**Background**
A consumer brand that sells snorkelling and diving gear wants a twin-thruster underwater sea scooter: a hand-held electric machine that tows one swimmer. Its customers travel with it and use it from beaches and boats. A contract manufacturer will build it.

**Goals**
- Tow an adult, whose drag is about 70 N at 1.5 m/s, in three speeds up to that speed.
- Run for 35 minutes on a charge at top speed, and draw no more than 1,000 W at peak.
- Float in sea water when let go.
- Stop when the user lets go, and not start from a single knocked control.
- Let the user take the battery out without tools, to charge it or carry it on a flight. Show the charge left.

**Constraints**
- At most 600 x 300 x 220 mm and 4 kg, to fit a dive bag.
- Watertight to IP68 at 30 m (3 bar), in salt water with sand.
- Each handle takes a rearward pull of 90 N. The top takes a hand leaning on it with 100 N.
- Battery under 160 Wh, the airline limit with approval.
- Users are 14 and over. Fingers are kept from moving blades to ISO 13857.
- A 0.2 kg action camera mounts under the nose on the usual three-prong pattern: 3 mm prongs at 6.2 mm pitch, M5 thumbscrew.
- 12,000 a year, at no more than 170 euros each ex works, without the charger.

The manufacturer has a toolroom, plastics moulding, CNC machining, sheet metal work, electronics assembly and a battery line. Its regular suppliers offer castings, forgings, extrusions, springs, rubber, foam, motors, cells, plating and painting.

The designer's answer:

**Where the thrusters and the hands go**

The load is 70 N of drag at 1.5 m/s, pulled through two arms. The size limit leaves 600 mm of span for two propellers, a battery and two hands.

I compare two layouts. With the thrusters against a central pod and the handles outside, each thrust line lies about 105 mm from the middle. With the thrusters under the tips of a wing and the handles inboard, it lies at 190 mm. The second layout turns the scooter nearly twice as hard when one motor runs alone, so I need no rudder or swivel. Its handles also tie the ducts to the pod. The gap from pod to duct is 190 - 58 - 47.5 = 84.5 mm, enough for a hand on a sloping grip. The ducts are toed in by 5 degrees.

A sealed, air-filled wing would carry 0.3 MPa on about 0.08 m2, over 20 kN. So the wing floods, and closed-cell foam in the wings and the pod's nose gives the lift. Only the battery and the controller's room stay dry.

**Turning the propellers without a shaft seal**

A sealed motor needs a rotating seal against 3 bar and sand, twice, and the cost aim speaks against it. I let the motors run flooded: an outer-rotor brushless motor with an epoxy-sealed stator, on water-lubricated PPS bushes.

The motor is wound for 210 rpm/V, which is 0.0455 N m/A, so 20 A give 0.9 N m. The propeller takes that at 3,600 rpm, or 339 W at the shaft. If half of it reaches the jet through a 69 cm2 disc, the thrust at standstill is (4 x 1,025 x 0.0069 x 170²)^(1/3), about 94 N. I design for 90 N a side. No gearbox is needed. The voltage needed is 17.1 + 20 x 0.27 = 22.5 V, which a nearly empty pack no longer gives, so peak thrust fades toward the end.

The propeller's flange puts the thrust on the rear bush's flange: 90 N on about 107 mm2, or 0.84 MPa. Two propellers of one hand would roll the scooter with 1.8 N m, so they are handed.

The motor hangs in front of the propeller on a hollow stem, which carries its leads. That leaves 80 mm between the front grille and the blades. The rear grille's slots are at their narrowest only about 20 mm from them, so three rings keep them to 4.8 mm, between bars 5 to 6.5 mm deep. It comes off only with a screwdriver.

**A battery that users handle wet**

Each 18650 cell holds 9 Wh. Seven in series and two in parallel give 25.2 V and 126 Wh. A third string would make 189 Wh, over the airline limit.

A dry bay with a door would put a sandy seal in the user's care, with the electronics behind it. Instead the pack is watertight by itself and lies in a flooded well. Two captive screws with folding rings hold it and serve as its handles. Its two contacts enter a cup, where a lip round each socket sinks 1.5 mm into a 6 mm silicone sheet. The sheet is thick so that it can follow when water pressure forces cap and cup apart.

At 30 m the pack's roof carries 64 x 152 x 0.3 = 2.9 kN. Ribs pass this to the cell holders and through the 14 cans, about 210 N each, so the roof needs only 3.5 mm. An umbrella valve lets a failing cell's gas out, and the water presses it shut.

The controller has its own room over the well, which stays closed when the pack is out. An aluminium lid shuts it and gives the transistors' heat to the water; a plastic lid would hold the heat in. The pressure presses the lid onto its O-ring.

**Starting and stopping**

A switch under a rubber boot would be one more thing to tear. Each trigger carries a magnet toward a potted Hall sensor, so nothing that moves passes a wall. The sensor is linear: only a middle band of its voltage counts as pressed, so a broken wire or lost magnet stops both motors. The controller wants to see both triggers released, then held together for a second. The spring gives 4.3 N at rest and 6.3 N after 3 mm (0.675 N/mm from 6.4 mm of preload).

**What 12,000 a year does to the shapes**

The volume pays for injection moulds, and the cost aim asks for few of them. Motor can, motor base, rotor parts, rear grille and cell holder are each one design used twice. Of the handed pieces, only the front grilles are handed just for their look. Deck, ducts, pylons, handles and triggers are ABS. The pod, battery case and grilles are PC-ABS, and the cell holders its flame-retardant grade. Motor can, base and propellers are PBT with 30% glass, which stays stiff and takes up little water.

Walls are 2.4 to 3 mm on most shells, with draft toward the parting lines. The motor base is moulded with stock, then turned and reamed, since the rotor has only 0.5 mm of air gap. The lid is die-cast and powder-coated all over, because bare aluminium would corrode here. Shaft and propeller flange are 316 stainless.

Cells, motor kits, bushes, contacts, plugs, valve, O-ring and screws are bought.

**Wires, assembly and service**

Three phase leads rise from each motor through stem and pylon, and run inside the deck to a sealed plug. Nine leads enter the controller's room, each through a silicone grommet under soft resin that can be cut out for repair.

Each side is built first: motor into can, can into duct, propeller, grilles, then the handle closed round its trigger. The sides and the pod's skin are screwed to the deck bottom, then the bay goes in with its controller. The chin, plugs, floats and deck top follow, and the battery comes last. Twelve screws from below open the deck. The motors want a fresh-water rinse after the sea.

**Check against the brief**

- **Size:** met, about 530 x 254 x 187 mm of the 600 x 300 x 220 allowed.
- **Mass:** met, 3.54 kg of 4.
- **Floating:** to be tested. I estimate 3.71 litres displaced, so 3.71 x 1.025 - 3.54 = 0.26 kg of lift in sea water. Wings up to 5.5 mm lower on top would hold about 0.18 litre less foam and leave 0.11 kg, and a camera of 0.2 kg could then sink the scooter. With the higher wings, 0.26 - 0.2 = 0.06 kg is to spare with a camera on. That is under 2% of the scooter's mass, so a sample weighed in sea water must settle the amount of foam.
- **1.5 m/s:** to be tested. Each propeller must push its water out at 3.1 m/s (1,025 x 0.0069 x 3.1 x 1.6 = 35 N). If half the shaft power reaches the jet, that takes 35 x 2.3 / 0.5 = 161 W, well under the 339 W at hand. The scooter's own drag comes on top and has still to be worked out; it also shortens the run times below.
- **35 minutes:** missed by far. At 1.5 m/s each motor takes those 161 W and about 39 W in copper; 126 Wh / 400 W is 19 minutes. The full 35 would need 233 Wh, over the airline limit. At 1.0 m/s the same sums give over an hour. My question to the buyer: are 19 minutes enough, or should top speed drop to 1.1 m/s, where they give 50? At 1.2 m/s they give 38, but the grilles' third rings or a slightly poorer propeller could use up those 3 minutes.
- **1,000 W peak:** not shown yet. 2 x (339 + 108) = 894 W leaves 106 W for driver losses and warm copper, so the controller must cap the pack's power too, not only each motor's 20 A.
- **30 m, IP68:** to be tested, every pack for leaks.
- **90 N on a handle, 100 N on the deck:** to be tested. The grip itself sees about 1.2 MPa; the screwed joints decide.
- **Battery:** 126 Wh of the 160 allowed and removal by hand, met. To fly, the pack must still pass UN 38.3.
- **Controls:** laid down, with a double press to change between the three speeds; the software and the fault cases are to be tested.
- **Charge display:** met, with four lamps.
- **ISO 13857:** met by calculation for the slots. The front grille only snaps in, so a pull test must show that no hand can draw it off. Behind, two rings would leave slots of 7.0 mm, which need 20 mm of distance and have just over that. Play and moulding scatter could use that up, so a third ring narrows them to (48.5 - 24 - 3 x 1.8) / 4 = 4.8 mm, which needs only 10 mm; it costs some thrust. In front, two rings would leave slots of 9.65 mm, and 80 mm of distance allows 10. That margin is as thin as behind, so here too a third narrows the slots, to (53.15 - 21 - 3 x 1.6) / 4 = 6.8 mm, which needs only 20 mm; it also costs some thrust.
- **Camera:** met. The mount fits the pattern, with 3.1 mm slots at 6.2 mm pitch. An outer prong, at 3.15 mm, is thinner than the thumbscrew's nut, so the left one has a 4.7 mm boss on its outside, with a hexagonal pocket that keeps the nut from turning. The side core that makes the screw's hole also makes boss and pocket.
- **170 euros:** not costed. The unsealed motors and shared moulds serve it, but parts, moulds and labour must be priced before release.

Other weak spots: wear in sandy water, of the thrust bush and in the 0.5 mm air gap, is unproven until a motor has been run in it. The anodised aluminium rotor hub can corrode against its stainless shaft and set screw, so it needs another material or insulation. A deep scratch in the lid's coating will corrode, so each lid must be checked before fitting. Worn contacts mean a new pack or bay, and their life is to be tested.

I won't release the scooter until it floats with a camera on, it has passed the other tests listed above, the rotor hub is changed or insulated, the cost is worked out and the buyer has settled top speed and run time.

design.py (build123d, millimetres) builds the pieces and their assembly, and ends with product, the parts list, where each made piece names the folder of its shop programs. Its other words: bodies: what moves as one, the first standing still; joins: how the copies of a body hold; joints: a tree, each at 0 in the pose drawn; stops: copies that meet at the end of a range; springs: their two ends; cables: drawn only; order: each copy with the way it comes from, and how far; show: about six seconds of the product at work; yearly: how many are made in a year; spec: the ratings, loads, sizes and flows of such a product; drives: what moves each axis; tools: tool points with their payload; balances: it walks, flies, swims or balances. Part 1 of 3:

FILE: design.py
"""Twin-thruster sea scooter. It swims toward -y; its left side is +x, and handed pieces are drawn as the left one."""
import math
from functools import cache
from itertools import accumulate

from build123d import *


# ---- Mouldings and their screws
DRAFT, RIB_DRAFT = 1.0, 0.6
FIT = 0.2  # between mouldings
RIB = 1.6
SMALL_PILOT, SMALL_CLEAR, SMALL_BOSS = 2.3, 3.3, 6.6  # 2.9 tapping screws
LARGE_PILOT, LARGE_CLEAR, LARGE_BOSS = 2.8, 3.9, 7.4  # 3.5 tapping screws
SEAT = 2.5  # under a screw's head
CAST_R = 0.6  # inside corners of the heat lid and the motor's base

# ---- Deck
DECK_ROWS = [  # x, front edge, rear edge, seam height at y = 0, rise over the seam, depth under it
    (0, -51, 138, 169.5, 11, 23),
    (90, -18.5, 145, 162, 15.5, 22),  # the wings rise so high for their foam, which also has to carry a camera
    (180, 24, 160.5, 145.5, 18.5, 18.5),
    (260, 54, 175, 127.5, 13.5, 17),
]
DECK_NOSE_BLEND = 45  # half the width over which the two wings run into each other
DECK_TILT = 3.3  # nose down
DECK_FULLNESS = (3, 2.6)  # of the section over and under the seam
DECK_TIP_X = (271, 230)  # where the raked tip would meet the front and the rear edge
DECK_TIP_ROUND, DECK_CORNER_R = 22, (20, 27)
DECK_WALL = 2.5
LIP_INSET, LIP_H = 1.35, 1.5
PLATEAU_Y, PLATEAU_Z, PLATEAU_L, PLATEAU_W, PLATEAU_H = 48, 175, 83, 55, 2.2  # the raised U on the nose
WELLS = [(49, -28), (125, 6), (249, 64), (49, 127), (125, 138), (220, 154)]
WELL_D, WELL_WALL, WELL_TOP = 7, 2, 4  # WELL_TOP lies under the seam
DECK_RIB_X, DECK_RIB_GAP, NOSE_RIB = 43, (40, 84), (5.5, -47, -24)
DRAIN, DRAIN_D = (232, 128), 4
SEAT_D, SEAT_BORE = 12, 7.6
WIRE_HOLE = 13
FLOAT_X, FLOAT_GAP, FLOAT_NOTCH = (44.4, 240), 0.6, 15
FLOAT_BAY_X, FLOAT_BAY_W, FLOAT_WAY_W = 104, 26, 14  # room for the motor's plug and leads

# ---- Charge lights
LIGHTS_Y, LIGHT_PITCH, LIGHT_D, LIGHT_H, LIGHT_FLANGE = 108, 7, 4, 6, 4.6
GREEN_STANDOFF = 1.7
LIGHT_BOARD, LIGHT_BOARD_Z = (40, 13, 1.2), 177.8
LIGHT_WELL_Z, LIGHT_LEAD_X = 173.5, -15.5

# ---- Pod
SEAM_Z, POD_WIDEST_Y = 100, 6
POD_ROWS = [  # height over the seam, half width, front, rear
    (0, 47.5, -86, 131),
    (22, 46.8, -81.5, 130.4),
    (44, 44.6, -71, 129.8),
    (66, 37, -52, 129),
]
POD_H = 78  # it ends against the deck
POD_FULLNESS = (2.5, 3.9)  # of the plan, front and rear
BELLY_DEPTH, BELLY_FULLNESS = 61.5, (2.8, 2.1, 3.4)  # side, front, rear
POD_WALL = 3
HATCH_FRONT_Y, HATCH_Z, HATCH_R, HATCH_GAP = -54, 76.5, 12, 0.4  # the battery's seam in the belly
HATCH_REAR_Y, HATCH_REAR_R, HATCH_LEAN = 84, 8, 3
PANEL_W, PANEL_FRONT_Y, PANEL_DEPTH = 25, -43, 0.5  # the shallow oval in the belly
PANEL_L = 80
CHIN_SCREWS, CHIN_WELL_D, CHIN_PILOT = [(37, -34), (39.2, 14), (39.2, 69)], 7.4, 1.2
POD_SCREWS, SKIN_SCREWS_Y = [(18, -24), (18, 107)], (-38, 118)
NOSE_FLOAT = (77.5, 141.5, -42.8)  # bottom, top and back
SKIN_RIBS_Y, SKIN_BOSS_H, CHIN_BOSS_H = (-8, 91), 8.5, 13

# ---- Action-camera mount (GoPro pattern: three prongs, two slots, M5 thumbscrew)
LUG_Y, LUG_Z, LUG_R, LUG_W = -72, 44.5, 7.5, 15.6
LUG_SLOT, LUG_PITCH, LUG_SLOT_TOP, LUG_HOLE = 3.1, 6.2, 54, 5.2
LUG_ROOT_Z, LUG_ROOT_FRONT, LUG_ROOT_REAR, LUG_BLEND = 90, -83, -59, 1.2
LUG_NUT = (8.1, 4.7)  # the pocket for the thumbscrew's nut: across its flats, and deep

# ---- Bay in the pod: a flooded well for the battery, and over its roof the controller's dry room
BAY_Y, BAY_GAP, BAY_WALL, BAY_RIB, BAY_RIBS_Y = 38, 0.5, 3.7, 2.6, (2, 28, 56, 82)
BAY_LEAD_IN = (0.8, 2.5)  # wide and deep
ROOF_Z, ROOF, ROOF_VENTS_Y, ROOF_VENT_D = 133.5, 3.4, (-20, 104), 8  # the front vent lies over the pack's relief valve
ROOF_RIB, ROOF_RIB_TOP, ROOF_RIBS_Y, LEDGE_X = 2.2, 147, (37, 51.5, 66.5), 22.5  # the ends of the last two carry the board's edges
WINDOW, WINDOW_Y, NECK_WALL, NECK_Z = (52, 102, 10), 42, 4.2, 156
LID_SCREW_X, LID_BOSS = 32.6, 6  # a screw over each rib
LID_T, LID_EDGE, LID_RIM, LID_COAT = 3.4, 7.6, 1.4, 0.08
LID_CORD, LID_GROOVE_W, LID_GROOVE_DEPTH = 2, 2.7, 1.5  # face seal
LID_WASHER = (3.2, 7, 0.5)  # nylon M3
POT_W, POT_WALL, POT_H, POT_HOLE = 14, 2, 6, 4  # the wells in which the leads are potted
GROMMET_BORE, GROMMET_D, GROMMET_FLANGE = 2.2, 4.4, (5.4, 1)  # tight on its lead and in its hole
DECK_OPENING, RISER_X = (74.5, 115.5, 16), 38.2  # the triggers' leads rise beside the bay
COAMING, COAMING_TOP = 2, 12  # stiffens the deck's opening; COAMING_TOP lies under the seam

# ---- Main board
MAIN_BOARD, MAIN_BOARD_R, MAIN_BOARD_Z = (50, 100, 1.6), 8, 150.5
SMALL_BOARD_R = 1.2
BOARD_SCREWS, BOARD_HOLE, PHASE_HOLE = [(19, -3), (19, 87)], 3.2, 2.15
PHASE_X, PHASE_Y, PHASE_PITCH = 3.5, 59, 15
SIGNAL_PITCH, SIGNAL_Y = 7.5, 0
FET, FET_X, FET_STEP = (6, 5, 1), 14, 3.4  # a half bridge's two transistors lie FET_STEP either side of its phase
HEAT_PAD, HEAT_GAP, HEAT_PAD_RIM = (9, 44, 1.2), 1, (1.5, 0.6)

# ---- Battery contacts: a spigot on the pack, with two sunk sockets, enters a drained cup in the bay's roof that has the two pins.
# A lip round each socket presses into the seal on the cup's floor, so each pole is shut in by itself, and only in the last 1.5 mm.
# The seal is thick enough to follow the cap and the cup, which the water presses apart.
SPIGOT, SPIGOT_Y, SPIGOT_H, SPIGOT_GAP, SPIGOT_DRAFT = (13, 23, 6.4), 13, 6, 0.4, 0.5
SPIGOT_ROOM, SPIGOT_END = (6.4, 16.4, 3.1), 3  # the hollow in which the sockets are potted, and the wall over it
SOCKET_LIP_D, SOCKET_LIP_H = 8, 2
BAY_SEAL, BAY_SEAL_T, BAY_SEAL_SQUEEZE, BAY_SEAL_HOLE = (12.8, 22.8, 6.3), 6, 1.5, 4.7  # its holes grip the pins' bodies
CUP_LEAD_IN, CUP_SIDE, CUP_END = (0.7, 2), 3, 3
CUP_DRAIN_W, CUP_DRAIN_X, CUP_DRAIN_DRAFT = 5, 30.8, 3  # level with the cup's floor, out through both sides of the controller's room
PIN_WELL, PIN_WELL_WALL, PIN_WELL_H = (10.4, 20.4, 5.1), 1.4, 1.6
CONTACT_PITCH, CONTACT_D, CONTACT_BODY_D = 10, 3.5, 5  # 3.5 mm bullet contacts; minus in front
PIN_HEX, PIN_HEX_H, PIN_BODY_L, PIN_L, PIN_THREAD = 7, 2, 5.5, 17, 5.2
SOCKET_L, SOCKET_DEPTH, SOCKET_SINK, SOCKET_MOUTH = 13.8, 8.5, 1, 4
KEY_AT, KEY_FLOOR = (-7, 44), 1.5  # the magnet in the bay's roof that switches the pack on, and the wall under it

# ---- Leads and their sealed plugs
PHASE_D, SIGNAL_D, BALANCE_D, PACK_LEAD_D = 2.4, 2.5, 1, 3.6
MOTOR_PLUG, SIGNAL_PLUG, PLUG_GROOVE = (12, 40), (7, 30), 0.8  # diameter and mated length
MOTOR_PLUG_AT, TRIGGER_PLUG_AT, LIGHT_PLUG_AT = (80, PHASE_Y, 163), (21, 8, 166), (0, 123, 173)
LOOP_Z = 175  # the signal leads' loops under the deck's top

# ---- Battery, 7S2P of 18650 cells
CASE, CASE_WALL, CASE_Z = (64, 152, 24), 2.8, 99
CASE_RIB, CASE_END_RIB_X, CASE_PLAY = 2.2, 14, 0.15
CASE_DRAIN, CASE_DRAIN_D = (21, -37), 2.5  # empties the trough between case and skin
CAP_TOP, CAP_ROOF, CAP_WALL, CAP_R = 133, 3.5, 4.2, 1.2
CAP_SKIRT, BOND_LINE = 10, 0.1  # the lap by which the cap is bonded in the tray
VALVE_Y, VALVE_RECESS, VALVE_FLOOR = ROOF_VENTS_Y[0], (16, 2.2), 2.5  # the relief valve's seat in the cap
VALVE_HOLES, VALVE_HOLE_D, VALVE_HOLE_R = 6, 2.2, 3.9
VALVE_D, VALVE_H, VALVE_STEM_D, VALVE_BARB = 13, 1.4, 3, (4.2, 2)
BATTERY_SCREWS_Y, BATTERY_SCREW_L, BATTERY_WELL_D = (-45.5, 121.5), 50, 8
BATTERY_THREAD, BATTERY_WAIST, BATTERY_DROP = 7, 3, 7  # an undone screw drops so far, and then hangs by its thread in the tray's insert
RING_HEAD, RING_HUB, RING_SLOT, RING_POCKET = (13, 4), (10, 8.2), (2, 1.8), 13.6  # its head, with a slot for a coin
RING_D, RING_WIRE, RING_PIVOT = 24, 2, 6.7  # the ring folds flat, and stands 11 or more out of the belly when raised
DISH_D, DISH_Z, DISH_FLARE = 25, 50.5, 30  # room for the front ring and the fingers, behind the camera mount; the rear ring stands free on its tower
INSERT_D, INSERT_L, INSERT_BOSS, TOWER_WEB = 5, 6, 9.4, 3.8
CELL_D, CELL_L, CELL_PITCH, CELL_ROWS, CELL_Z = 18.4, 65, 20, 7, 56.7
CELL_RING = (10, 17.6, 0.3)  # insulates the can's rim, and brings it level with the flat plus cap
INSULATOR, INSULATOR_HOLE = (27.4, 138, 0.5), 3  # between the upper links and the protection board
HOLDER_FLOOR, HOLDER_H, HOLDER_WALL, HOLDER_SLOT = 1.2, 26, 1.1, 28
LINK_W, LINK_FOOT, LINK_T, LINK_SLIT = 27, 8, 0.3, 1.2
STRIP_W, STRIP_R = 18, 0.5
GUARD_BOARD, GUARD_TERMINALS_X, GUARD_TERMINAL_Y, PACK_LEAD_Z = (36, 141.6, 1.6), (-14.5, 0), 60, 127.4

# ---- Thruster: y runs aft along its axis from the grille, x outboard
THRUSTER_X, TOE_IN = 190, 5
DUCT_R = 58
DUCT_OUTSIDE = [(57.6, 3), (DUCT_R, 14), (57.7, 45), (56.9, 85), (55.8, 118)]
DUCT_FRONT, DUCT_L = 1, 118
MOUTH_R, MOUTH_DEPTH = 55, 12
BORE_R, TAIL_R = (53.8, 52.5), 53.7
RIDGE_Y, RIDGE_R, RIDGE_H = (6, 118), 4, 1.2
CATCH_ANGLE, CATCH_Y, CATCH_L, CATCH_W, CATCH_H = 8, 6, 3, 5, 0.7
CATCH_RAMP = 30  # to the duct's axis
CROWN_SCREWS, CROWN_RIBS, CROWN_RIB_H = [(0, 42), (9, 92), (-9, 92)], [(42, 31), (92, 25.6)], 4.5
TONGUE_W, TONGUE_T, TONGUE_END = 18, 4, 5
PYLON_ROWS = [  # height over the axis, front, rear, half width
    (48, -3, 104, 17.5),
    (58, 7.5, 115.5, 19),
    (68, 18, 127, 20.6),
    (78, 28.5, 138.5, 23.4),
    (92, 42, 155, 30),
]
PYLON_FULLNESS, PYLON_WALL, PYLON_LEAN = 2.4, 2.4, 47.5
PYLON_BLEND, PYLON_BLEND_SINK = 4, 0.5  # into the deck; it runs out under the deck's skin, so that it ends in no feather edge

# ---- Grilles
GRILLE_RIM, GRILLE_PLAY, GRILLE_Y = 1.7, 0.15, 1.8  # GRILLE_Y: the middle of the bars
GRILLE_RINGS, BAR_W, RING_DEPTH, SPOKE_DEPTH, SPOKES = (28.65, 37.1, 45.5), 1.6, 3.2, 4.2, 6  # slots of 6.85 at most, 80 from the blades (ISO 13857, from 14 years)
SPOKE_BEND = [(18, 91), (37, 95), (54, 100)]  # radius and angle
DOME_R, DOME_H, DOME_RING_R, DOME_BEAD, DOME_FOOT_R, DOME_WALL = 17, 9, 19, 2, 21, 1.8
DOME_LEG_R, DOME_LEG_D, DOME_LEG_GAP = 18.4, 2.2, 0.6  # pass a knock on the dome to the motor's can
TAIL_FOOT_R, TAIL_RINGS, TAIL_LIP_R = 24, (29.7, 36.25, 42.8), 48.5  # rear grille: slots of 4.8 at most, 20 from the blades (ISO 13857, from 14 years)
TAIL_PLAY, TAIL_HOLE = 0.65, 3.6  # round its rim, and for its screws: room for the scatter of both mouldings
TAIL_CAP = (1, 0.6)  # its dome and bead, which stay within the duct's end
TAIL_RING, TAIL_SPOKE, TAIL_BAR_DRAFT = (1.8, 5), (2.2, 6.5), 3  # width and depth of its bars
TAIL_SCREW_R, TAIL_SCREWS, TAIL_EAR_D, TAIL_WELL_D = 48, (30, 150, 270), 9.4, 6.4  # three screws hold it, on every other spoke
TAIL_SEAT_Y, TAIL_BOSS_L, TAIL_WEB = 4.3, 10, 2.2  # from the duct's end to their heads' seats; the duct's bosses and their webs

# ---- Motor can
CAN_Y, CAN_R, CAN_BORE_R, CAN_END = (10.5, 72), 22.5, 20.6, 2.4
BAND_Y, BAND_R = 54, 23.5
STEM_Y, STEM_D, STEM_HEAD_D, STEM_HEAD_Z = 61, 14, 19, 33
STEM_BORE, STEM_HEAD_BORE, STEM_SPIGOT, STEM_SCREW_Y, STEM_BOSS_Z = 8, 11, (14, 2.5), 10.5, 41
CAN_EAR_R, CAN_EARS = 26.5, (30, 150, 270)
VENT_R, VENT_D = 14.5, 4.5  # the motor runs flooded
CAN_DRAIN, CAN_DRAIN_R = (4, 4.5, 0.5), 19  # a window behind each ear of the motor's base, so that the lowest one empties the can
LEAD_GROOVE_W, LEAD_GROOVE_R, LEAD_GROOVE_WALL = 8, 22.4, 2  # the leads lie in it while the rotor passes

# ---- Motor and propeller
BASE_T, BASE_HUB_D, BASE_HUB_Y, BASE_PILOT_H = 3, 15, 77, 2
TUBE_Y, TUBE_D, TUBE_ROOT_D = 27, 13.95, 15.2
BUSH, BUSH_FLANGE, BUSH_PRESS, END_PLAY = (5.04, 9, 8), (13, 2), 0.04, 0.2  # ISO 2795 flanged bush 5 x 9 x 8; its bore as pressed in
STATOR_Y, STATOR_L, STATOR_D, STATOR_BORE, WINDING_H, SLOTS, LEAD_BLOCK_R = 29, 26, 30, 14, 2.5, 12, 13
ROTOR_Y, ROTOR_D, ROTOR_SLEEVE_BORE, ROTOR_BORE, POLES = (22, 56), 38, 35.6, 31, 14
ROTOR_YOKE_BORE, TOOTH_W = 34.4, 2.4  # the steel ring's bore behind the magnets, and the stator's teeth
HUB_Y, HUB_BOSS_D, HUB_RIM, HUB_GLUE = 14.5, 13, 1.5, 0.08
HUB_VENT_R, HUB_VENT_D, SET_SCREW_Y = 12, 6, 17.5
SHAFT_D, SHAFT_END_Y, SHAFT_FLAT, SHAFT_PRESS, SHAFT_KNURL = 5, 88.5, (0.5, 6), 0.02, 7
FLANGE_Y, FLANGE_D, FLANGE_PILOT_D, FLANGE_SCREW_R = (80, 85), 24, 10, 8.5
CHAMFER = 0.4
PROP_Y, PROP_R, PROP_PITCH, BLADES = 90, 51.2, 85, 3
PROP_PHASE = {1: 60, -1: 0}  # the blades go in between the rear grille's bosses
PROP_HUB_Y, PROP_HUB_R, PROP_WALL, PROP_WEB = (78, 102), 20.5, 2.5, 3
BLADE_ROWS = [(15, 10, 1.8), (27, 14, 1.5), (39, 17, 1.15), (52, 15, 0.8)]  # radius, half width, half thickness

# ---- Handle: x runs outboard from the pod, y aft
HANDLE_ROOT = (47, 43, 101.5)
HANDLE_SWEEP, HANDLE_DROOP, HANDLE_L = 12.5, 25.5, 93
HANDLE_HALF_DEPTH, HANDLE_HALF_H, HANDLE_FULLNESS, HANDLE_WALL = 18.5, 14.5, 2.7, 2.4
FINGERS_X, FINGER_PITCH, FINGER_DEPTH = 37, 18, 1.3
FLARE, FLARE_L = 2, 6
COLLAR = [(-2, 4.6), (0.6, 2.3), (3, 1.3)]  # round the handle on the pod: x and its width there
HANDLE_START, HANDLE_FLANGE, HANDLE_FLANGE_T = -5.2, 2.2, 1.7
TONGUE_SCREW, HANDLE_WELL_D = (81, -2), 6.4
GRIP_SCREW = (33, 4)

# ---- Trigger
TRIGGER_X, TRIGGER_W, TRIGGER_H, TRIGGER_R = 9.5, 21, 18, 3
TRIGGER_FACE_Y, FRAME_Y, FRAME_WALL, TRIGGER_PLAY = -28.5, -22, 1.9, 0.25
TRIGGER_EDGE_R, TRIGGER_CREASE = 0.6, 0.5  # its face falls by so much to either side of a crease along the handle
TRIGGER_WALL, TRIGGER_TRAVEL = 1.7, 3
GUIDE_END_Y, STOP_T, STOP_H, STOP_W = -9, 1.8, 1.2, 9  # the trigger's stops
MAGNET_D, MAGNET_H, MAGNET_SINK, MAGNET_TUBE_D = 6, 3, 0.4, 8.6
SPRING_D, SPRING_WIRE, SPRING_FREE, SPRING_COILS = 11, 0.8, 29, 5
CUP, CUP_WALL, CUP_FLOOR, CUP_FLANGE, CUP_ROOM = (15, 14, 8), 1.2, 1.6, 1.2, 2  # the sensor's potting cup
GUSSET_X, GUSSET_SHORT = 6.5, 3.2  # behind the cup; the one beside the sensor's lead is short
HALL_BOARD, HALL_LEAD_Y = (12, 11, 1), 3

# ---- Standard screws: head diameter and height
PAN_HEADS = {2.9: (5.5, 2.4), 3: (5.6, 2.4), 3.5: (6.6, 2.9)}

# ---------------------------------------------------------------- Helpers
def tan(angle):
    return math.tan(math.radians(angle))


def polar(r, angle):
    return r * math.cos(math.radians(angle)), r * math.sin(math.radians(angle))


def power(value, exponent):
    return math.copysign(abs(value) ** exponent, value)


def both_sides(spots):
    return [(side * x, *rest) for side in (1, -1) for x, *rest in spots]


def blend(rows, at, warp=lambda v: v):
    """The row between the given ones, on one smooth curve through them all."""
    shares = [math.prod((warp(at) - warp(b[0])) / (warp(a[0]) - warp(b[0])) for b in rows if b is not a) for a in rows]
    return [sum(share * row[i] for share, row in zip(shares, rows)) for i in range(1, len(rows[0]))]


def oval(half_w, half_h, fullness, count=24):
    """Points round a full oval; fullness may differ below and above its middle."""
    below, above = fullness if isinstance(fullness, tuple) else (fullness, fullness)
    points = []
    for k in range(count):
        c, s = polar(1, 360 * (k + 0.5) / count + 90)
        n = above if s > 0 else below
        r = (abs(c) ** n + abs(s) ** n) ** (-1 / n)
        points.append((half_w * r * c, half_h * r * s))
    return points


def skin(rings, ruled=False, split=None):
    """A smooth solid through closed rings of points; each ring is drawn as two curves that meet at its first point and at split."""
    rings = [[Vector(p) for p in (*ring, ring[0])] for ring in rings]
    model, split = rings[len(rings) // 2], split or len(rings[0]) // 2
    knots = [0, *accumulate((b - a).length for a, b in zip(model, model[1:]))]
    wires = []
    for ring in rings:
        whole = Edge.make_spline(ring[:-1], periodic=True, parameters=knots).geom_adaptor()
        start, middle = (Vector(whole.DN(knots[k], 1)) for k in (0, split))
        wires.append(Wire([Edge.make_spline(ring[:split + 1], [start, middle], parameters=knots[:split + 1], scale=False),
                           Edge.make_spline(ring[split:], [middle * 0.99, start * 0.99], parameters=knots[split:], scale=False)]))  # tangent, but two edges to the loft
    return Solid.make_loft(wires, ruled)


def peg(x, y, z, to, d, draft=RIB_DRAFT):
    """An upright boss or hole, d across at z, that widens by the draft on its way to the other height."""
    base = Plane((x, y, z), x_dir=(1, 0, 0), z_dir=(0, 0, math.copysign(1, to - z)))
    if not draft:
        return Solid.make_cylinder(d / 2, abs(to - z), base)
    return Solid.make_cone(d / 2, d / 2 + abs(to - z) * tan(draft), abs(to - z), base)


def rounded_outline(x, y, z, w, l, r):
    outline = Wire.make_rect(w, l)
    return Pos(x, y, z) * (outline.fillet_2d(r, outline.vertices()) if r else outline)


def pad(x, y, z, to, w, l, r=0, draft=RIB_DRAFT):
    """An upright block, rib or pocket, w by l at z, that widens by the draft on its way to the other height."""
    ends = [rounded_outline(x, y, height, w + 2 * more, l + 2 * more, r and r + more) for height, more in ((z, 0), (to, abs(to - z) * tan(draft)))]
    return Solid.make_loft(ends, ruled=True)


def rod(x, z, y, to, d, draft=0.0):
    """A peg that lies along y."""
    return peg(x, -z, y, to, d, draft).rotate(Axis.X, -90)


def grown(outline, more):
    """Width, length and corner radius of a rounded outline, offset by more."""
    return outline[0] + 2 * more, outline[1] + 2 * more, outline[2] + more


def cord(outline, z, d):
    """An O-ring laid along a rounded outline."""
    with BuildPart() as ring:
        with BuildSketch(Plane.XY.offset(z), mode=Mode.PRIVATE) as path:
            RectangleRounded(*outline)
        with BuildSketch(Plane.XZ):
            with Locations((outline[0] / 2, z)):
                Circle(d / 2)
        sweep(path=path.sketch.wire())
    return ring.part


def roots(part, z):
    """The edges along which bosses stand on the level face at that height."""
    return [edge for wire in part.faces().filter_by_position(Axis.Z, z - 0.01, z + 0.01).sort_by(SortBy.AREA)[-1].inner_wires() for edge in wire.edges()]


def mirrored(part):
    with BuildPart() as other:
        add(part.mirror(Plane.YZ), clean=False)
    return other.part


# ---------------------------------------------------------------- Outer bodies
def deck_row(x):
    return blend(DECK_ROWS, x, lambda v: math.hypot(v, DECK_NOSE_BLEND))


def seam_z(x, y):
    return deck_row(x)[2] + y * tan(DECK_TILT)


def deck_z(x, y, side):
    """Height of the deck's top (side 1) or underside (-1), inboard of the rounded tips."""
    across = 0.5
    for _ in range(8):
        reach = abs(x) / (DECK_TIP_X[0] + (DECK_TIP_X[1] - DECK_TIP_X[0]) * across)
        front, rear = deck_row(reach * DECK_TIP_X[0])[0], deck_row(reach * DECK_TIP_X[1])[1]
        across = (y - front) / (rear - front)
    height = deck_row(reach * sum(DECK_TIP_X) / 2)[3 if side > 0 else 4]
    return seam_z(x, y) + side * height * (4 * across * (1 - across)) ** (1 / DECK_FULLNESS[side < 0])


def deck_stations(wall):
    """Front and rear end of each section from tip to tip."""
    straight = 1 - DECK_TIP_ROUND / DECK_TIP_X[0]
    steps = [(straight * k / 16, 1) for k in range(16)]
    steps += [(straight + (1 - straight) * s, c) for c, s in (polar(1, a) for a in (0, 25, 45, 60, 72, 81, 87))]
    half = []
    for reach, full in steps:
        x0, x1 = (reach * (x - wall) for x in DECK_TIP_X)
        y0, y1 = deck_row(x0)[0], deck_row(x1)[1]
        (front, rear), rake = ((r - wall) * (1 - full) for r in DECK_CORNER_R), (x1 - x0) / (y1 - y0)
        half.append((x0 + rake * front, y0 + front, x1 - rake * rear, y1 - rear, full))
    return [(-x0, y0, -x1, y1, full) for x0, y0, x1, y1, full in half[:0:-1]] + half


@cache
def deck_body(wall=0.0):
    """The deck's outer body, or what lies a wall inside it."""
    quarter = [90 * (k / 8) ** 1.5 for k in range(9)]
    angles = quarter + [180 - a for a in quarter[-2::-1]]
    angles += [180 + a for a in angles[1:-1]]
    rings = []
    for x0, y0, x1, y1, full in deck_stations(wall):
        half, ring = (y1 - y0) / 2, []
        for angle in angles[-3:] + angles[:-3]:
            c, s = (round(v, 9) for v in polar(1, angle))
            height, n = deck_row((x0 + x1) / 2)[3 + (s < 0)], DECK_FULLNESS[s < 0]
            up = power(s, 2 / n)
            normal = Vector(2 * c / half, n * power(up, n - 1) / height).normalized()
            across = 0.5 + (half * c - 1.05 * wall * normal.X) / (2 * half)
            x, y = x0 + (x1 - x0) * across, y0 + (y1 - y0) * across
            ring.append((x, y, seam_z(x, y) + (height * up - wall * normal.Y) * full ** (2 / n)))
        rings.append(ring)
    return skin(rings, split=22)


@cache
def crowned_deck(wall=0.0):
    """The deck's body with the plateau, which rises toward the nose."""
    ends = [Pos(0, PLATEAU_Y, PLATEAU_Z + up - 1.4 * wall) * Wire.make_ellipse(PLATEAU_L - up, PLATEAU_W - up).rotate(Axis.Z, 90) for up in (-4, 14)]
    tipped = deck_body(wall).rotate(Axis((0, PLATEAU_Y, deck_z(0, PLATEAU_Y, 1)), (1, 0, 0)), -math.degrees(PLATEAU_H / PLATEAU_L))
    with BuildPart() as body:
        add(Solid.make_loft(ends, ruled=True))
        split(bisect_by=Plane.XZ.offset(-PLATEAU_Y - 12))
        add(tipped, mode=Mode.INTERSECT, clean=False)
        add(deck_body(wall), clean=False)
    return body.part


def deck_plan(inset):
    """The deck's outline, set in and drawn up as a prism."""
    stations = deck_stations(inset)
    chords = [Edge.make_line((x0, y0), (x1, y1)) for x0, y0, x1, y1, _ in stations]
    shares = [1.05 * inset / (y1 - y0) for _, y0, _, y1, _ in stations]
    front = Edge.make_spline([chord @ share for chord, share in zip(chords, shares)])
    rear = Edge.make_spline([chord @ (1 - share) for chord, share in zip(chords, shares)])
    return Solid.extrude(Face(Wire([front, Edge.make_line(front @ 1, rear @ 1), rear, Edge.make_line(rear @ 0, front @ 0)])), (0, 0, 250))


@cache
def stepped_seam(play):
    """All that lies under the deck's seam and its locating lip."""
    return under_seam().fuse(deck_plan(LIP_INSET - play) & under_seam(LIP_H + play))


def seat_z(x, y):
    """Height of a flat screw seat on the deck's underside."""
    return math.floor(min(deck_z(x + u, y + v, -1) for u, v in (polar(SEAT_D / 2, a) for a in range(0, 360, 45))) - 0.2)


@cache
def under_seam(lift=0.0):
    """All that lies under the deck's seam."""
    arch = Edge.make_spline([(x, -150, seam_z(x, -150) + lift) for x in range(-330, 331, 15)])
    a, b = arch @ 0, arch @ 1
    return Solid.extrude(Face(Wire([arch, *Wire.make_polygon([b, (b.X, -150, 0), (a.X, -150, 0), a], close=False).edges()])), (0, 420, 420 * tan(DECK_TILT)))


def pod_ring(z, half_w, front, rear):
    return [(x, POD_WIDEST_Y + y * (rear - POD_WIDEST_Y if y > 0 else POD_WIDEST_Y - front), z) for x, y in oval(half_w, 1, POD_FULLNESS, 40)]


@cache
def pod_body(wall=0.0):
    """The pod over its seam, or what lies a wall inside it."""
    rings = []
    for k in range(9):
        h = POD_H * k / 8 + (k - 4) / 4 * bool(wall)
        row, above = blend(POD_ROWS, h), blend(POD_ROWS, h + 1)
        rings.append(pod_ring(SEAM_Z + h, *(v - math.copysign(wall, v) * math.hypot(1, u - v) for v, u in zip(row, above))))
    return skin(rings)


@cache
def belly_body(wall=0.0):
    """The pod under its seam, or what lies a wall inside it."""
    _, half_w, front, rear = POD_ROWS[0]
    rings = []
    for angle in (0, 9, 18, 27, 36, 45, 54, 62, 70, 77, 82, 86, 88.5):
        down = polar(1, angle)[1]
        drop = down * (BELLY_DEPTH - wall)
        w, f, r = ((size - wall - drop * tan(DRAFT)) * (1 - down ** n) ** (1 / n) for size, n in zip((half_w, POD_WIDEST_Y - front, rear - POD_WIDEST_Y), BELLY_FULLNESS))
        rings.append(pod_ring(SEAM_Z - drop + (wall and not angle), w, POD_WIDEST_Y - f, POD_WIDEST_Y + r))
    return skin(rings)


def hatch_body(play=0.0):
    """The part of the belly that belongs to the battery."""
    lean, low, high = tan(HATCH_LEAN), SEAM_Z - BELLY_DEPTH - 40, SEAM_Z + 5
    front, top, rear = HATCH_FRONT_Y - play + HATCH_R * lean, HATCH_Z + play, HATCH_REAR_Y - play
    with BuildPart() as hatch:
        with BuildSketch(Plane.YZ) as side:
            Polygon((front - (top - low) * lean, low), (200, low), (200, high), (rear + (high - top) * lean, high), (rear, top), (front, top), align=None)
            fillet(side.vertices().sort_by_distance((front, top))[0], HATCH_R + play)
            fillet(side.vertices().sort_by_distance((rear, top))[0], HATCH_REAR_R - play)
        extrude(amount=100, both=True)
    return hatch.part


@cache
def duct_body(more=0.0):
    """The duct's outside, filled and run on past both ends."""
    points = [(r + more, y) for r, y in DUCT_OUTSIDE]
    (r0, y0), (r1, y1) = points[0], points[-1]
    ends = Wire.make_polygon([(r1, y1), (r1 - 0.7, y1 + 20), (0, y1 + 20), (0, y0 - 20), (r0 - 1, y0 - 20), (r0, y0)], close=False)
    return Solid.revolve(Face(Wire([Edge.make_spline(points), *ends.edges()])), 360, Axis.Y).rotate(Axis.Y, 45)


def duct_r(y):
    return blend([(b, a) for a, b in DUCT_OUTSIDE[1:]], y)[0]


def bore_body():
    """The duct's bore between the two grilles' seats."""
    start, end = DUCT_FRONT + MOUTH_DEPTH, DUCT_FRONT + DUCT_L - MOUTH_DEPTH
    return Solid.make_cone(*BORE_R, end - start, Plane((0, start, 0), x_dir=(1, 0, -1), z_dir=(0, 1, 0)))


@cache
def pylon_body(wall=0.0):
    """The pylon's outer body, or what lies a wall inside it."""
    low, high = PYLON_ROWS[0][0] - wall / 2, PYLON_ROWS[-1][0] + wall / 2
    rings = []
    for k in range(7):
        z = low + (high - low) * k / 6
        front, rear, half_w = blend(PYLON_ROWS, z)
        rings.append([(x, (front + rear) / 2 + y, z) for x, y in oval(half_w - wall, (rear - front) / 2 - 1.45 * wall, PYLON_FULLNESS, 32)])
    return skin(rings)


def handle_z(x):
    return -x * tan(HANDLE_DROOP)


def handle_ring(x, more=0.0, hollow=0.0, flare=0.0):
    """The handle's section at x; it lies parallel to the pod's flank at one end and to the duct's at the other."""
    skew = tan(HANDLE_SWEEP + TOE_IN * min(max(x / HANDLE_L, 0), 1))
    ring = []
    for y, z in oval(HANDLE_HALF_DEPTH + more + flare, HANDLE_HALF_H + more / polar(1, HANDLE_DROOP)[0] + 0.6 * flare, HANDLE_FULLNESS):
        y += hollow * max(-y / HANDLE_HALF_DEPTH, 0) ** 3
        ring.append((x + y * skew, y, handle_z(x + y * skew) + z + 0.4 * flare))
    return ring


@cache
def handle_body():
    """The grip with its three finger hollows, flaring out at the duct."""
    rings = []
    for x in (HANDLE_START + 3 * k for k in range(36)):
        finger = (x - FINGERS_X) / FINGER_PITCH
        hollow = FINGER_DEPTH * math.cos(math.pi * finger) ** 2 * (-0.5 < finger < 2.5)
        flare = max(x - HANDLE_L + FLARE_L, 0) / FLARE_L
        rings.append(handle_ring(x, 0, hollow, FLARE * (flare ** 2 if flare < 1 else 2 * flare - 1)))
    return skin(rings)


def handle_prism(more, start, end):
    return skin([handle_ring(start, more), handle_ring(end, more)], ruled=True)


def under_grip(lift=0.0):
    """All that lies under the handle's seam."""
    return Pos(0, 0, lift) * Rot(0, HANDLE_DROOP, 0) * Solid.make_box(300, 200, 100, Plane((-100, -100, -100)))


def trigger_prism(more, y0, y1, taper=0.0, x=0.0):
    """The trigger's outline, whose sides stand upright on the sloping handle, from y0 to y1."""
    ends = []
    for y, extra in ((y0, more), (y1, more + abs(y1 - y0) * tan(taper))):
        w, h = TRIGGER_W / 2 + extra, TRIGGER_H / 2 + extra / polar(1, HANDLE_DROOP)[0]
        lean = h * tan(DRAFT)
        corners = [(w - lean, h), (lean - w, h), (-w, 0), (lean - w, -h), (w - lean, -h), (w, 0)]
        outline = Wire.make_polygon([(x + u, y, handle_z(x + u) + v) for u, v in corners])
        round_ones = [v for v in outline.vertices() if abs(v.Z - handle_z(v.X)) > 1]
        ends.append(Face(outline).fillet_2d(max(TRIGGER_R + extra, 0.8), round_ones).outer_wire())
    return Solid.make_loft(ends, ruled=True)


# ---------------------------------------------------------------- Places that follow from the sizes
THRUSTER = {side: Pos(side * THRUSTER_X, 0, DUCT_R) * Rot(0, 0, -side * TOE_IN) for side in (1, -1)}
HANDLE = {side: Pos(side * HANDLE_ROOT[0], *HANDLE_ROOT[1:]) * Rot(0, 0, side * HANDLE_SWEEP) for side in (1, -1)}
ALONG_Y = Rot(-90, 0, 0)  # lays a piece that is drawn about z along the thruster
FLIP = Rot(180, 0, 0)


def point(place, *at):
    return tuple((place * Pos(*at)).position)


CROWN_SEATS = [(x, y, seat_z(x, y)) for x, y, _ in (point(THRUSTER[1], u, v, 0) for u, v in CROWN_SCREWS)]
POD_SEATS = [(x, y, seat_z(x, y)) for x, y in POD_SCREWS]
WELL_TOPS = [(x, y, round(seam_z(x, y) - WELL_TOP, 1)) for x, y in WELLS]
SKIN_SEATS = [(0, y, seat_z(0, y)) for y in SKIN_SCREWS_Y]
DECK_SEATS = both_sides(CROWN_SEATS + POD_SEATS) + SKIN_SEATS
STEM_AT = point(THRUSTER[1], 0, STEM_Y, 0)[:2]
STEM_SEAT_Z = round(duct_r(STEM_Y - STEM_SCREW_Y) + 0.4, 1)
TONGUE_HOLE = point(THRUSTER[1].inverse() * HANDLE[1], *TONGUE_SCREW, 0)[:2]
HANDLE_JOINTS = [(*TONGUE_SCREW, DUCT_R - HANDLE_ROOT[2], TONGUE_T), (*GRIP_SCREW, round(handle_z(GRIP_SCREW[0]) - 2), 0)]  # x, y, z, and what lies between the halves
HUB_BACK = TUBE_Y - BUSH_FLANGE[1] - END_PLAY
CUP_Y = GUIDE_END_Y + STOP_T + TRIGGER_TRAVEL
SPRING_L = CUP_Y - TRIGGER_FACE_Y - TRIGGER_WALL
HALL_Z = CUP_FLOOR + CUP_ROOM
LIGHT_WELL = (LIGHT_BOARD[0] + 3 * FIT, LIGHT_BOARD[1] + 3 * FIT, 1.5)
LIGHTS_X = [(k - 1.5) * LIGHT_PITCH for k in range(4)]
PHASES_Y = [PHASE_Y + k * PHASE_PITCH for k in (-1, 0, 1)]
FETS = both_sides([(FET_X, y + step) for y in PHASES_Y for step in (-FET_STEP, FET_STEP)])
LEAD_WELLS = [(PHASE_Y, POT_W, 2 * PHASE_PITCH + 7), (SIGNAL_Y, 2 * SIGNAL_PITCH + 7, POT_W - 4)]  # y, width, length
LEAD_HOLES = both_sides([(PHASE_X, y) for y in PHASES_Y]) + [(k * SIGNAL_PITCH, SIGNAL_Y) for k in (-1, 0, 1)]
LID_SCREWS = both_sides([(LID_SCREW_X, y) for y in BAY_RIBS_Y])
BOARD_TOP = MAIN_BOARD_Z + MAIN_BOARD[2]
CONTACTS_Y = [SPIGOT_Y + step * CONTACT_PITCH / 2 for step in (-1, 1)]  # minus, plus
SPIGOT_TOP = CAP_TOP + SPIGOT_H
SOCKET_Z = SPIGOT_TOP + SOCKET_LIP_H - SOCKET_SINK
CUP_Z = SPIGOT_TOP + SOCKET_LIP_H + BAY_SEAL_T - BAY_SEAL_SQUEEZE  # the cup's floor
CUP_TOP = CUP_Z + CUP_END
VALVE_Z = CAP_TOP - VALVE_RECESS[1]
BATTERY_SEATS = [(0, y, SEAM_Z + INSERT_L - BATTERY_SCREW_L) for y in BATTERY_SCREWS_Y]
KEEPER_Z = SEAM_Z + INSERT_L - BATTERY_THREAD - BATTERY_DROP  # the top of the tray's inserts
ROWS_Y = [(k - (CELL_ROWS - 1) / 2) * CELL_PITCH for k in range(CELL_ROWS)]
CELLS = both_sides([(CELL_PITCH / 2, y) for y in ROWS_Y])
POCKET_D = CELL_D + 0.1
WEBS_Y = [y + CELL_PITCH / 2 for y in ROWS_Y[:-1]]  # between the rows
BALANCE_Y = [y + RIB + BALANCE_D / 2 for y in WEBS_Y]
HOLDER_Z = (CELL_Z - HOLDER_FLOOR, CELL_Z + CELL_L + HOLDER_FLOOR)  # the outer faces of the two holders
GUARD_TOP = HOLDER_Z[1] + GUARD_BOARD[2]
STRIP_REACH = GUARD_BOARD[1] / 2 - ROWS_Y[-1]  # from the end cells to the strips' upright legs
STRIP_RISE = {"minus": GUARD_TOP + 1 - CELL_Z + LINK_T, "plus": GUARD_TOP + 1 - CELL_Z - CELL_L}


# ---------------------------------------------------------------- Deck
def saddles(at, plug, along, to):
    """Two ribs that reach from the height "to" up or down to a plug's axis, and sit in its grooves."""
    (x, y, z), (d, length) = at, plug
    with BuildPart() as ribs:
        add([pad(0, step * length / 4, 0, to - z, d + 4, RIB) for step in (-1, 1)])
        add(rod(0, 0, -length, length, d - 2 * PLUG_GROOVE + 0.1), mode=Mode.SUBTRACT)
    return Pos(x, y, z) * Rot(0, 0, 90 * (along == "x")) * ribs.part


def deck_ribs(side):
    """The ribs of the top (side 1) or the bottom shell (-1); they meet at the seam, and the outer ones stop the floats."""
    spans = [(DECK_RIB_X, WELLS[0][1] + 8, DECK_RIB_GAP[0] - 8), (DECK_RIB_X, DECK_RIB_GAP[1] + 8, WELLS[3][1] - 8), NOSE_RIB]
    return [pad(x, (a + b) / 2, z := round(seam_z(x, (a + b) / 2)), z + side * 30, RIB, b - a) for x, a, b in both_sides(spans)]


def make_deck_top():
    with BuildPart() as inside:
        add([peg(x, y, z, z + 20, SMALL_BOSS) for x, y, z in both_sides(WELL_TOPS)])
        add(deck_ribs(1))
        add([saddles(at, MOTOR_PLUG, "x", 195) for at in both_sides([MOTOR_PLUG_AT])])
        add([saddles(at, SIGNAL_PLUG, "y", 195) for at in both_sides([TRIGGER_PLUG_AT])])
        add(saddles(LIGHT_PLUG_AT, SIGNAL_PLUG, "x", 195))
        # potting well of the light board, with a ledge at each end
        add(pad(0, LIGHTS_Y, LIGHT_WELL_Z, 195, *grown(LIGHT_WELL, RIB)))
        add(pad(0, LIGHTS_Y, LIGHT_WELL_Z - 1, LIGHT_BOARD_Z + LIGHT_BOARD[2], *LIGHT_WELL, draft=-RIB_DRAFT), mode=Mode.SUBTRACT)
        add(pad(0, LIGHTS_Y, LIGHT_WELL_Z, 195, LIGHT_WELL[0] - 2.4, LIGHT_WELL[1] - 0.6, 1, draft=-RIB_DRAFT), mode=Mode.SUBTRACT)
        add(crowned_deck(DECK_WALL / 2), mode=Mode.INTERSECT, clean=False)
    with BuildPart() as top:
        add(crowned_deck(), clean=False)
        add(crowned_deck(DECK_WALL), mode=Mode.SUBTRACT, clean=False)
        add(stepped_seam(FIT), mode=Mode.SUBTRACT, clean=False)
        add(inside.part, clean=False)
        add([peg(x, y, z + 8.3, z - 1, SMALL_PILOT - 0.1) for x, y, z in both_sides(WELL_TOPS)], mode=Mode.SUBTRACT, clean=False)
        add([peg(x, LIGHTS_Y, 190, 180, LIGHT_D) for x in LIGHTS_X], mode=Mode.SUBTRACT, clean=False)
    return top.part


def make_deck_bottom():
    with BuildPart() as inside:
        add([peg(x, y, z, z - 25, WELL_D + 2 * WELL_WALL) for x, y, z in both_sides(WELL_TOPS)])
        add(deck_ribs(-1))
        add(pad(0, WINDOW_Y, 170, 140, *grown(DECK_OPENING, COAMING)) & under_seam(-COAMING_TOP))
        add([saddles(at, MOTOR_PLUG, "x", 135) for at in both_sides([MOTOR_PLUG_AT])])
        add(saddles(LIGHT_PLUG_AT, SIGNAL_PLUG, "x", 150))
        add(deck_body(DECK_WALL / 2), mode=Mode.INTERSECT, clean=False)
    with BuildPart() as bottom:
        add(deck_body(), clean=False)
        add([peg(x, y, z, seam_z(x, y) - 3, SEAT_D, DRAFT) for x, y, z in DECK_SEATS], clean=False)
        add(deck_body(DECK_WALL), mode=Mode.SUBTRACT, clean=False)
        add(stepped_seam(0).cut(deck_plan(DECK_WALL - FIT).cut(under_seam(-0.3))), mode=Mode.INTERSECT, clean=False)
        add(inside.part, clean=False)
        wells = [peg(x, y, z - WELL_WALL, z - 25, WELL_D) for x, y, z in both_sides(WELL_TOPS)]
        bores = [peg(x, y, z + SEAT, seam_z(x, y), SEAT_BORE, DRAFT) for x, y, z in DECK_SEATS]
        add(wells + bores, mode=Mode.SUBTRACT, clean=False)
        holes = [peg(x, y, z - WELL_WALL - 1, z + 1, SMALL_CLEAR, 0) for x, y, z in both_sides(WELL_TOPS)]
        holes += [peg(x, y, z - 1, z + SEAT + 1, LARGE_CLEAR, 0) for x, y, z in DECK_SEATS]
        holes += [peg(x, y, 120, seam_z(x, y) - 4, d, 0) for x, y, d in both_sides([(*STEM_AT, WIRE_HOLE), (*DRAIN, DRAIN_D)])]
        add([*holes, pad(0, WINDOW_Y, 140, 170, *DECK_OPENING).fuse(pad(0, HANDLE_ROOT[1], 140, 170, 2 * RISER_X + 4, 9, 2))], mode=Mode.SUBTRACT, clean=False)
    return bottom.part


@cache
def make_left_float():
    """Rigid closed-cell foam that fills a wing."""
    with BuildPart() as foam:
        add(deck_body(DECK_WALL + FLOAT_GAP), clean=False)
        add(pad(sum(FLOAT_X) / 2, 60, 100, 200, FLOAT_X[1] - FLOAT_X[0], 300, draft=0), mode=Mode.INTERSECT, clean=False)
        add([pad(x, y + math.copysign(12, y - 100), 100, 200, FLOAT_NOTCH, FLOAT_NOTCH + 24, 5, 0) for x, y in WELLS[:2] + WELLS[3:]], mode=Mode.SUBTRACT, clean=False)
        add(pad(FLOAT_BAY_X / 2, PHASE_Y, 100, 200, FLOAT_BAY_X, FLOAT_BAY_W, 5, 0), mode=Mode.SUBTRACT, clean=False)
        start, end = FLOAT_BAY_X - 10, STEM_AT[0] + 6
        with BuildSketch(Plane.XZ.offset(-PHASE_Y - 1)):
            Polygon((start, 110), (end, 110), (end, seam_z(end, PHASE_Y) + 3), (start, seam_z(start, PHASE_Y) + 4), align=None)
        extrude(amount=FLOAT_WAY_W / 2, both=True, mode=Mode.SUBTRACT, clean=False)
        add([peg(x, y, z + SEAT + 5, z - 5, SEAT_BORE + 2, 2) for x, y, z in CROWN_SEATS], mode=Mode.SUBTRACT, clean=False)
    return foam.part


def make_right_float():
    return mirrored(make_left_float())


def make_light_board():
    with BuildPart() as board:
        with BuildSketch():
            RectangleRounded(*LIGHT_BOARD[:2], SMALL_BOARD_R)
        extrude(amount=LIGHT_BOARD[2])
    return board.part


# ---------------------------------------------------------------- Pod
def handle_collars():
    return [skin([[(side * x, y, z) for x, y, z in (point(HANDLE[1], *p) for p in handle_ring(at, more))] for at, more in COLLAR]) for side in (1, -1)]


def handle_openings():
    left = [HANDLE[1] * handle_prism(FIT, HANDLE_START - 2, 8), HANDLE[1] * trigger_prism(TRIGGER_PLAY + FRAME_WALL + 2 * FIT, FRAME_Y - 6, GUIDE_END_Y - 4, x=TRIGGER_X)]
    return left + [opening.mirror(Plane.YZ) for opening in left]


def bay_outside(more=0.0, top=ROOF_Z + ROOF):
    return pad(0, BAY_Y, top, SEAM_Z - bool(more), *grown(CASE, BAY_GAP + BAY_WALL + more - (top - SEAM_Z) * tan(RIB_DRAFT)))


def make_pod_top():
    """The pod's upper skin; the room between it and the bay floods."""
    high = SEAM_Z + POD_H
    with BuildPart() as ribs:
        add([pad(0, y, SEAM_Z + 4, high, 110, RIB) for y in SKIN_RIBS_Y])
        add(bay_outside(FIT, high + 1), mode=Mode.SUBTRACT)
        for x, y, z in SKIN_SEATS:
            add([peg(x, y, z - SKIN_BOSS_H, z, LARGE_BOSS), pad(x, y + math.copysign(20, y), z - SKIN_BOSS_H, high, RIB, 40)])
            add(peg(x, y, z, high + 1, SEAT_D + 2 * FIT, DRAFT), mode=Mode.SUBTRACT)
        add(pod_body(POD_WALL / 2), mode=Mode.INTERSECT, clean=False)
    with BuildPart() as pod:
        add(pod_body(), clean=False)
        add(handle_collars(), clean=False)
        split(bisect_by=Plane.XY.offset(SEAM_Z))
        add(pod_body(POD_WALL), mode=Mode.SUBTRACT, clean=False)
        add(ribs.part, clean=False)
        add(deck_body(-FIT), mode=Mode.SUBTRACT, clean=False)
        add(under_seam(-1), mode=Mode.INTERSECT, clean=False)
        add(handle_openings(), mode=Mode.SUBTRACT, clean=False)
        add([peg(x, y, z - SKIN_BOSS_H - 1, z + 1, LARGE_PILOT - 0.15) for x, y, z in SKIN_SEATS], mode=Mode.SUBTRACT, clean=False)
    return pod.part

def make_nose_float():
    """Rigid closed-cell foam that fills the pod's nose, notched for the battery's front screw."""
    low, high, back = NOSE_FLOAT
    with BuildPart() as foam:
        add([pod_body(POD_WALL + FIT / 2), belly_body(POD_WALL + FIT)], clean=False)
        add(pad(0, back - 30, low, high, 120, 60, draft=0), mode=Mode.INTERSECT, clean=False)
        add(pad(0, BATTERY_SCREWS_Y[0] + FLOAT_NOTCH / 2, low - 1, high + 1, FLOAT_NOTCH, 2 * FLOAT_NOTCH, FLOAT_NOTCH / 2 - 0.5, 0), mode=Mode.SUBTRACT, clean=False)
    return foam.part


def wall_boss(x, y, top, low, d, toward):
    """A boss that is joined at its full width to the wall on that side of it (degrees)."""
    return Pos(x, y, 0) * Rot(0, 0, toward) * pad(d / 3, 0, top, low, 5 * d / 3, d, d / 2 - 0.1)


def spigot_ring(z, more=0.0):
    """The outline of the pack's spigot at the height z, offset by more."""
    return grown(SPIGOT, more - (z - CAP_TOP) * tan(SPIGOT_DRAFT))


def cup_drain(top, more=0.0):
    """The channel that runs across the bay through the cup: air leaves by it in the water, and water when the scooter lies on its back."""
    return pad(0, SPIGOT_Y, top, ROOF_Z - 0.1, 2 * CUP_DRAIN_X, CUP_DRAIN_W + 2 * more, draft=CUP_DRAIN_DRAFT)


def battery_room():
    """The well in which the battery lies with play, and the cup that takes its spigot, each with its lead-in; and the cup's drain."""
    wall = lambda z, more: rounded_outline(0, BAY_Y, z, *grown(CASE, BAY_GAP + more - (z - SEAM_Z) * tan(RIB_DRAFT)))
    cup = lambda z, more: rounded_outline(0, SPIGOT_Y, z, *spigot_ring(z, SPIGOT_GAP + more))
    well = [wall(SEAM_Z - 0.1, BAY_LEAD_IN[0]), wall(SEAM_Z + BAY_LEAD_IN[1], 0), wall(ROOF_Z, 0)]
    bore = [cup(ROOF_Z - 0.1, CUP_LEAD_IN[0]), cup(ROOF_Z + CUP_LEAD_IN[1], 0), cup(CUP_Z, 0)]
    return [*(Solid.make_loft(rings, ruled=True) for rings in (well, bore)), cup_drain(CUP_Z)]


def pin_well(top):
    return pad(0, SPIGOT_Y, CUP_TOP, top, *PIN_WELL, DRAFT)


def make_battery_bay():
    """The battery's well floods. Its roof is the floor of the controller's room, which the heat lid shuts; only the two potted pins pass it."""
    roof, low = ROOF_Z + ROOF, SEAM_Z + CHIN_BOSS_H
    with BuildPart() as bay:
        add(bay_outside())
        add(pad(0, WINDOW_Y, NECK_Z, roof - 1, *grown(WINDOW, NECK_WALL)))
        add([wall_boss(x, y, NECK_Z, roof - 1, LID_BOSS, 180 * (x > 0)) for x, y in LID_SCREWS])
        add([peg(x, y, z, roof - 1, LARGE_BOSS) for x, y, z in both_sides(POD_SEATS)])
        add([wall_boss(x, y, low, SEAM_Z, LARGE_BOSS, 180 * (x > 0)) for x, y in both_sides(CHIN_SCREWS[1:])])
        for x, y in both_sides(CHIN_SCREWS[:1]):
            add([peg(x, y, low, SEAM_Z, LARGE_BOSS), pad(x - math.copysign(8, x), y, low, SEAM_Z, 16, 1.5 * RIB)])
        add([peg(x, y, SEAM_Z - CHIN_PILOT, SEAM_Z + 1, LARGE_BOSS - 1.2, 0) for x, y in both_sides(CHIN_SCREWS)])
        add([wall_boss(0, y, SEAM_Z + 2 * INSERT_L, SEAM_Z, INSERT_BOSS, -math.copysign(90, y)) for y in BATTERY_SCREWS_Y])
        add([pad(0, y, roof, SEAM_Z, CASE[0] + 2 * (BAY_GAP + BAY_WALL + BAY_RIB), 1.5 * RIB) for y in BAY_RIBS_Y])
        # the controller's room: ribs against the water, posts and ledges for the board, and the contacts' cup with its drain and its potting well
        add(pad(0, WINDOW_Y, NECK_Z + 0.1, roof, *WINDOW, draft=-RIB_DRAFT), mode=Mode.SUBTRACT)
        add([pad(0, y, ROOF_RIB_TOP, roof - 1, WINDOW[0] + 1, ROOF_RIB) for y in ROOF_RIBS_Y])
        add(pad(0, SPIGOT_Y, CUP_TOP, roof - 1, WINDOW[0] + 1, CUP_DRAIN_W + 2 * BAY_RIB, draft=CUP_DRAIN_DRAFT))
        add([pad(side * (LEDGE_X + 2), y, MAIN_BOARD_Z, ROOF_RIB_TOP - 1, 4, ROOF_RIB - 0.3) for side in (1, -1) for y in ROOF_RIBS_Y[1:]])
        add([peg(x, y, MAIN_BOARD_Z, roof - 1, SMALL_BOSS) for x, y in both_sides(BOARD_SCREWS)])
        add(pad(0, SPIGOT_Y, CUP_TOP, roof - 1, *grown(SPIGOT, CUP_SIDE)))
        add(pad(0, SPIGOT_Y, CUP_TOP + PIN_WELL_H, CUP_TOP - 1, *grown(PIN_WELL, PIN_WELL_WALL)))
        add([*battery_room(), pin_well(MAIN_BOARD_Z)], mode=Mode.SUBTRACT)
        holes = [peg(x, y, low + 1, SEAM_Z - 2, LARGE_PILOT - 0.2) for x, y in both_sides(CHIN_SCREWS)]
        holes += [peg(x, y, roof - 0.5, NECK_Z + 1, SMALL_PILOT - 0.3) for x, y in LID_SCREWS]
        holes += [peg(x, y, roof, MAIN_BOARD_Z + 1, SMALL_PILOT - 0.2) for x, y in both_sides(BOARD_SCREWS)]
        holes += [peg(x, y, roof - 0.5, z + 1, LARGE_PILOT - 0.3) for x, y, z in both_sides(POD_SEATS)]
        holes += [peg(0, y, SEAM_Z - 1, SEAM_Z + INSERT_L + 1, INSERT_D, 0) for y in BATTERY_SCREWS_Y]
        holes += [peg(0, y, SEAM_Z + 2 * INSERT_L + 1, SEAM_Z, INSERT_D - 0.6) for y in BATTERY_SCREWS_Y]
        holes += [peg(0, y, CUP_TOP - CUP_END - 1, CUP_TOP + 1, CONTACT_BODY_D, 0) for y in CONTACTS_Y]
        holes += [peg(0, y, ROOF_Z - 1, roof + 1, ROOF_VENT_D, DRAFT) for y in ROOF_VENTS_Y]
        add([*holes, peg(*KEY_AT, ROOF_Z + KEY_FLOOR, roof + 1, MAGNET_D + FIT)], mode=Mode.SUBTRACT)
    return bay.part


def make_bay_seal():
    """Soft sheet that lies on the cup's floor, and stands clear of the water there when the scooter lies on its back."""
    with BuildPart() as sheet:
        with BuildSketch():
            RectangleRounded(*BAY_SEAL)
            with GridLocations(0, CONTACT_PITCH, 1, 2):
                Circle(BAY_SEAL_HOLE / 2, mode=Mode.SUBTRACT)
        extrude(amount=BAY_SEAL_T)
    return sheet.part


def lug_pin(side, length):
    return Pos(0, LUG_Y, LUG_Z) * Rot(0, 90, 0) * peg(0, 0, 0, side * length, LUG_HOLE)


def make_pod_chin():
    """The pod's lower nose and cheeks, with the action-camera mount."""
    with BuildPart() as lug:
        with BuildSketch(Plane.YZ):
            with BuildLine():
                Polyline((LUG_Y - LUG_R, LUG_Z), (LUG_ROOT_FRONT, LUG_ROOT_Z), (LUG_ROOT_REAR, LUG_ROOT_Z), (LUG_ROOT_REAR - 1, LUG_Z + 2 * LUG_R), (LUG_Y + LUG_R, LUG_Z))
                CenterArc((LUG_Y, LUG_Z), LUG_R, 180, 180)
            make_face()
        extrude(amount=LUG_W, both=True)
        add(pad(0, LUG_Y, LUG_Z - LUG_R - 1, LUG_ROOT_Z + 1, LUG_W - 0.2, 60), mode=Mode.INTERSECT)
        add(Pos(0, LUG_Y, LUG_Z) * Rot(0, 90, 0) * peg(0, 0, LUG_W / 2 + LUG_NUT[1], LUG_W / 2 - 1, 2 * LUG_R - 0.4, DRAFT))  # the nut's boss
        add([pad(x, LUG_Y, LUG_SLOT_TOP, LUG_Z - LUG_R - 1, LUG_SLOT, 40) for x in (-LUG_PITCH / 2, LUG_PITCH / 2)], mode=Mode.SUBTRACT)
        add([lug_pin(side, LUG_W) for side in (1, -1)], mode=Mode.SUBTRACT)
        hexagon = lambda out: Wire.make_polygon([(LUG_W / 2 + out, LUG_Y + u, LUG_Z + v) for u, v in (polar((LUG_NUT[0] + 2 * out * tan(DRAFT)) / math.sqrt(3), 60 * k) for k in range(6))])
        add(Solid.make_loft([hexagon(0), hexagon(LUG_NUT[1] + 1)], ruled=True), mode=Mode.SUBTRACT)
    with BuildPart() as tubes:
        add([peg(x, y, SEAM_Z, HATCH_Z - 5, CHIN_WELL_D + 3.6) for x, y in both_sides(CHIN_SCREWS)])
        add(belly_body(POD_WALL / 2), mode=Mode.INTERSECT, clean=False)
    with BuildPart() as chin:
        add(belly_body(), clean=False)
        add(lug.part, clean=False)
        add(chin.part.fillet(LUG_BLEND, chin.edges(Select.NEW)), mode=Mode.REPLACE, clean=False)
        add(handle_collars(), clean=False)
        split(bisect_by=Plane.XY.offset(SEAM_Z), keep=Keep.BOTTOM)
        add(belly_body(POD_WALL), mode=Mode.SUBTRACT, clean=False)
        add(tubes.part, clean=False)
        add(hatch_body(HATCH_GAP / 2), mode=Mode.SUBTRACT, clean=False)
        add(handle_openings(), mode=Mode.SUBTRACT, clean=False)
        add(pad(0, LUG_Y + 0.5, LUG_SLOT_TOP + POD_WALL, SEAM_Z, LUG_W - 2 * POD_WALL, 2 * LUG_R - 2.5, 1.5, DRAFT), mode=Mode.SUBTRACT, clean=False)
        for x, y in both_sides(CHIN_SCREWS):
            seat = SEAM_Z - CHIN_PILOT - SEAT
            add([peg(x, y, SEAM_Z - CHIN_PILOT, SEAM_Z + 1, LARGE_BOSS - 1.2 + FIT, 0), peg(x, y, seat - 1, SEAM_Z, LARGE_CLEAR, 0), peg(x, y, seat, HATCH_Z - 5, CHIN_WELL_D)], mode=Mode.SUBTRACT, clean=False)
    return chin.part


def lead_well(well, high):
    """The room in one of the lid's potting wells."""
    y, w, l = LEAD_WELLS[well]
    room = pad(0, y, NECK_Z + LID_T, NECK_Z + LID_T + high, w, l, 2, 3)
    return room.fillet(CAST_R, room.faces().sort_by(Axis.Z)[0].edges())
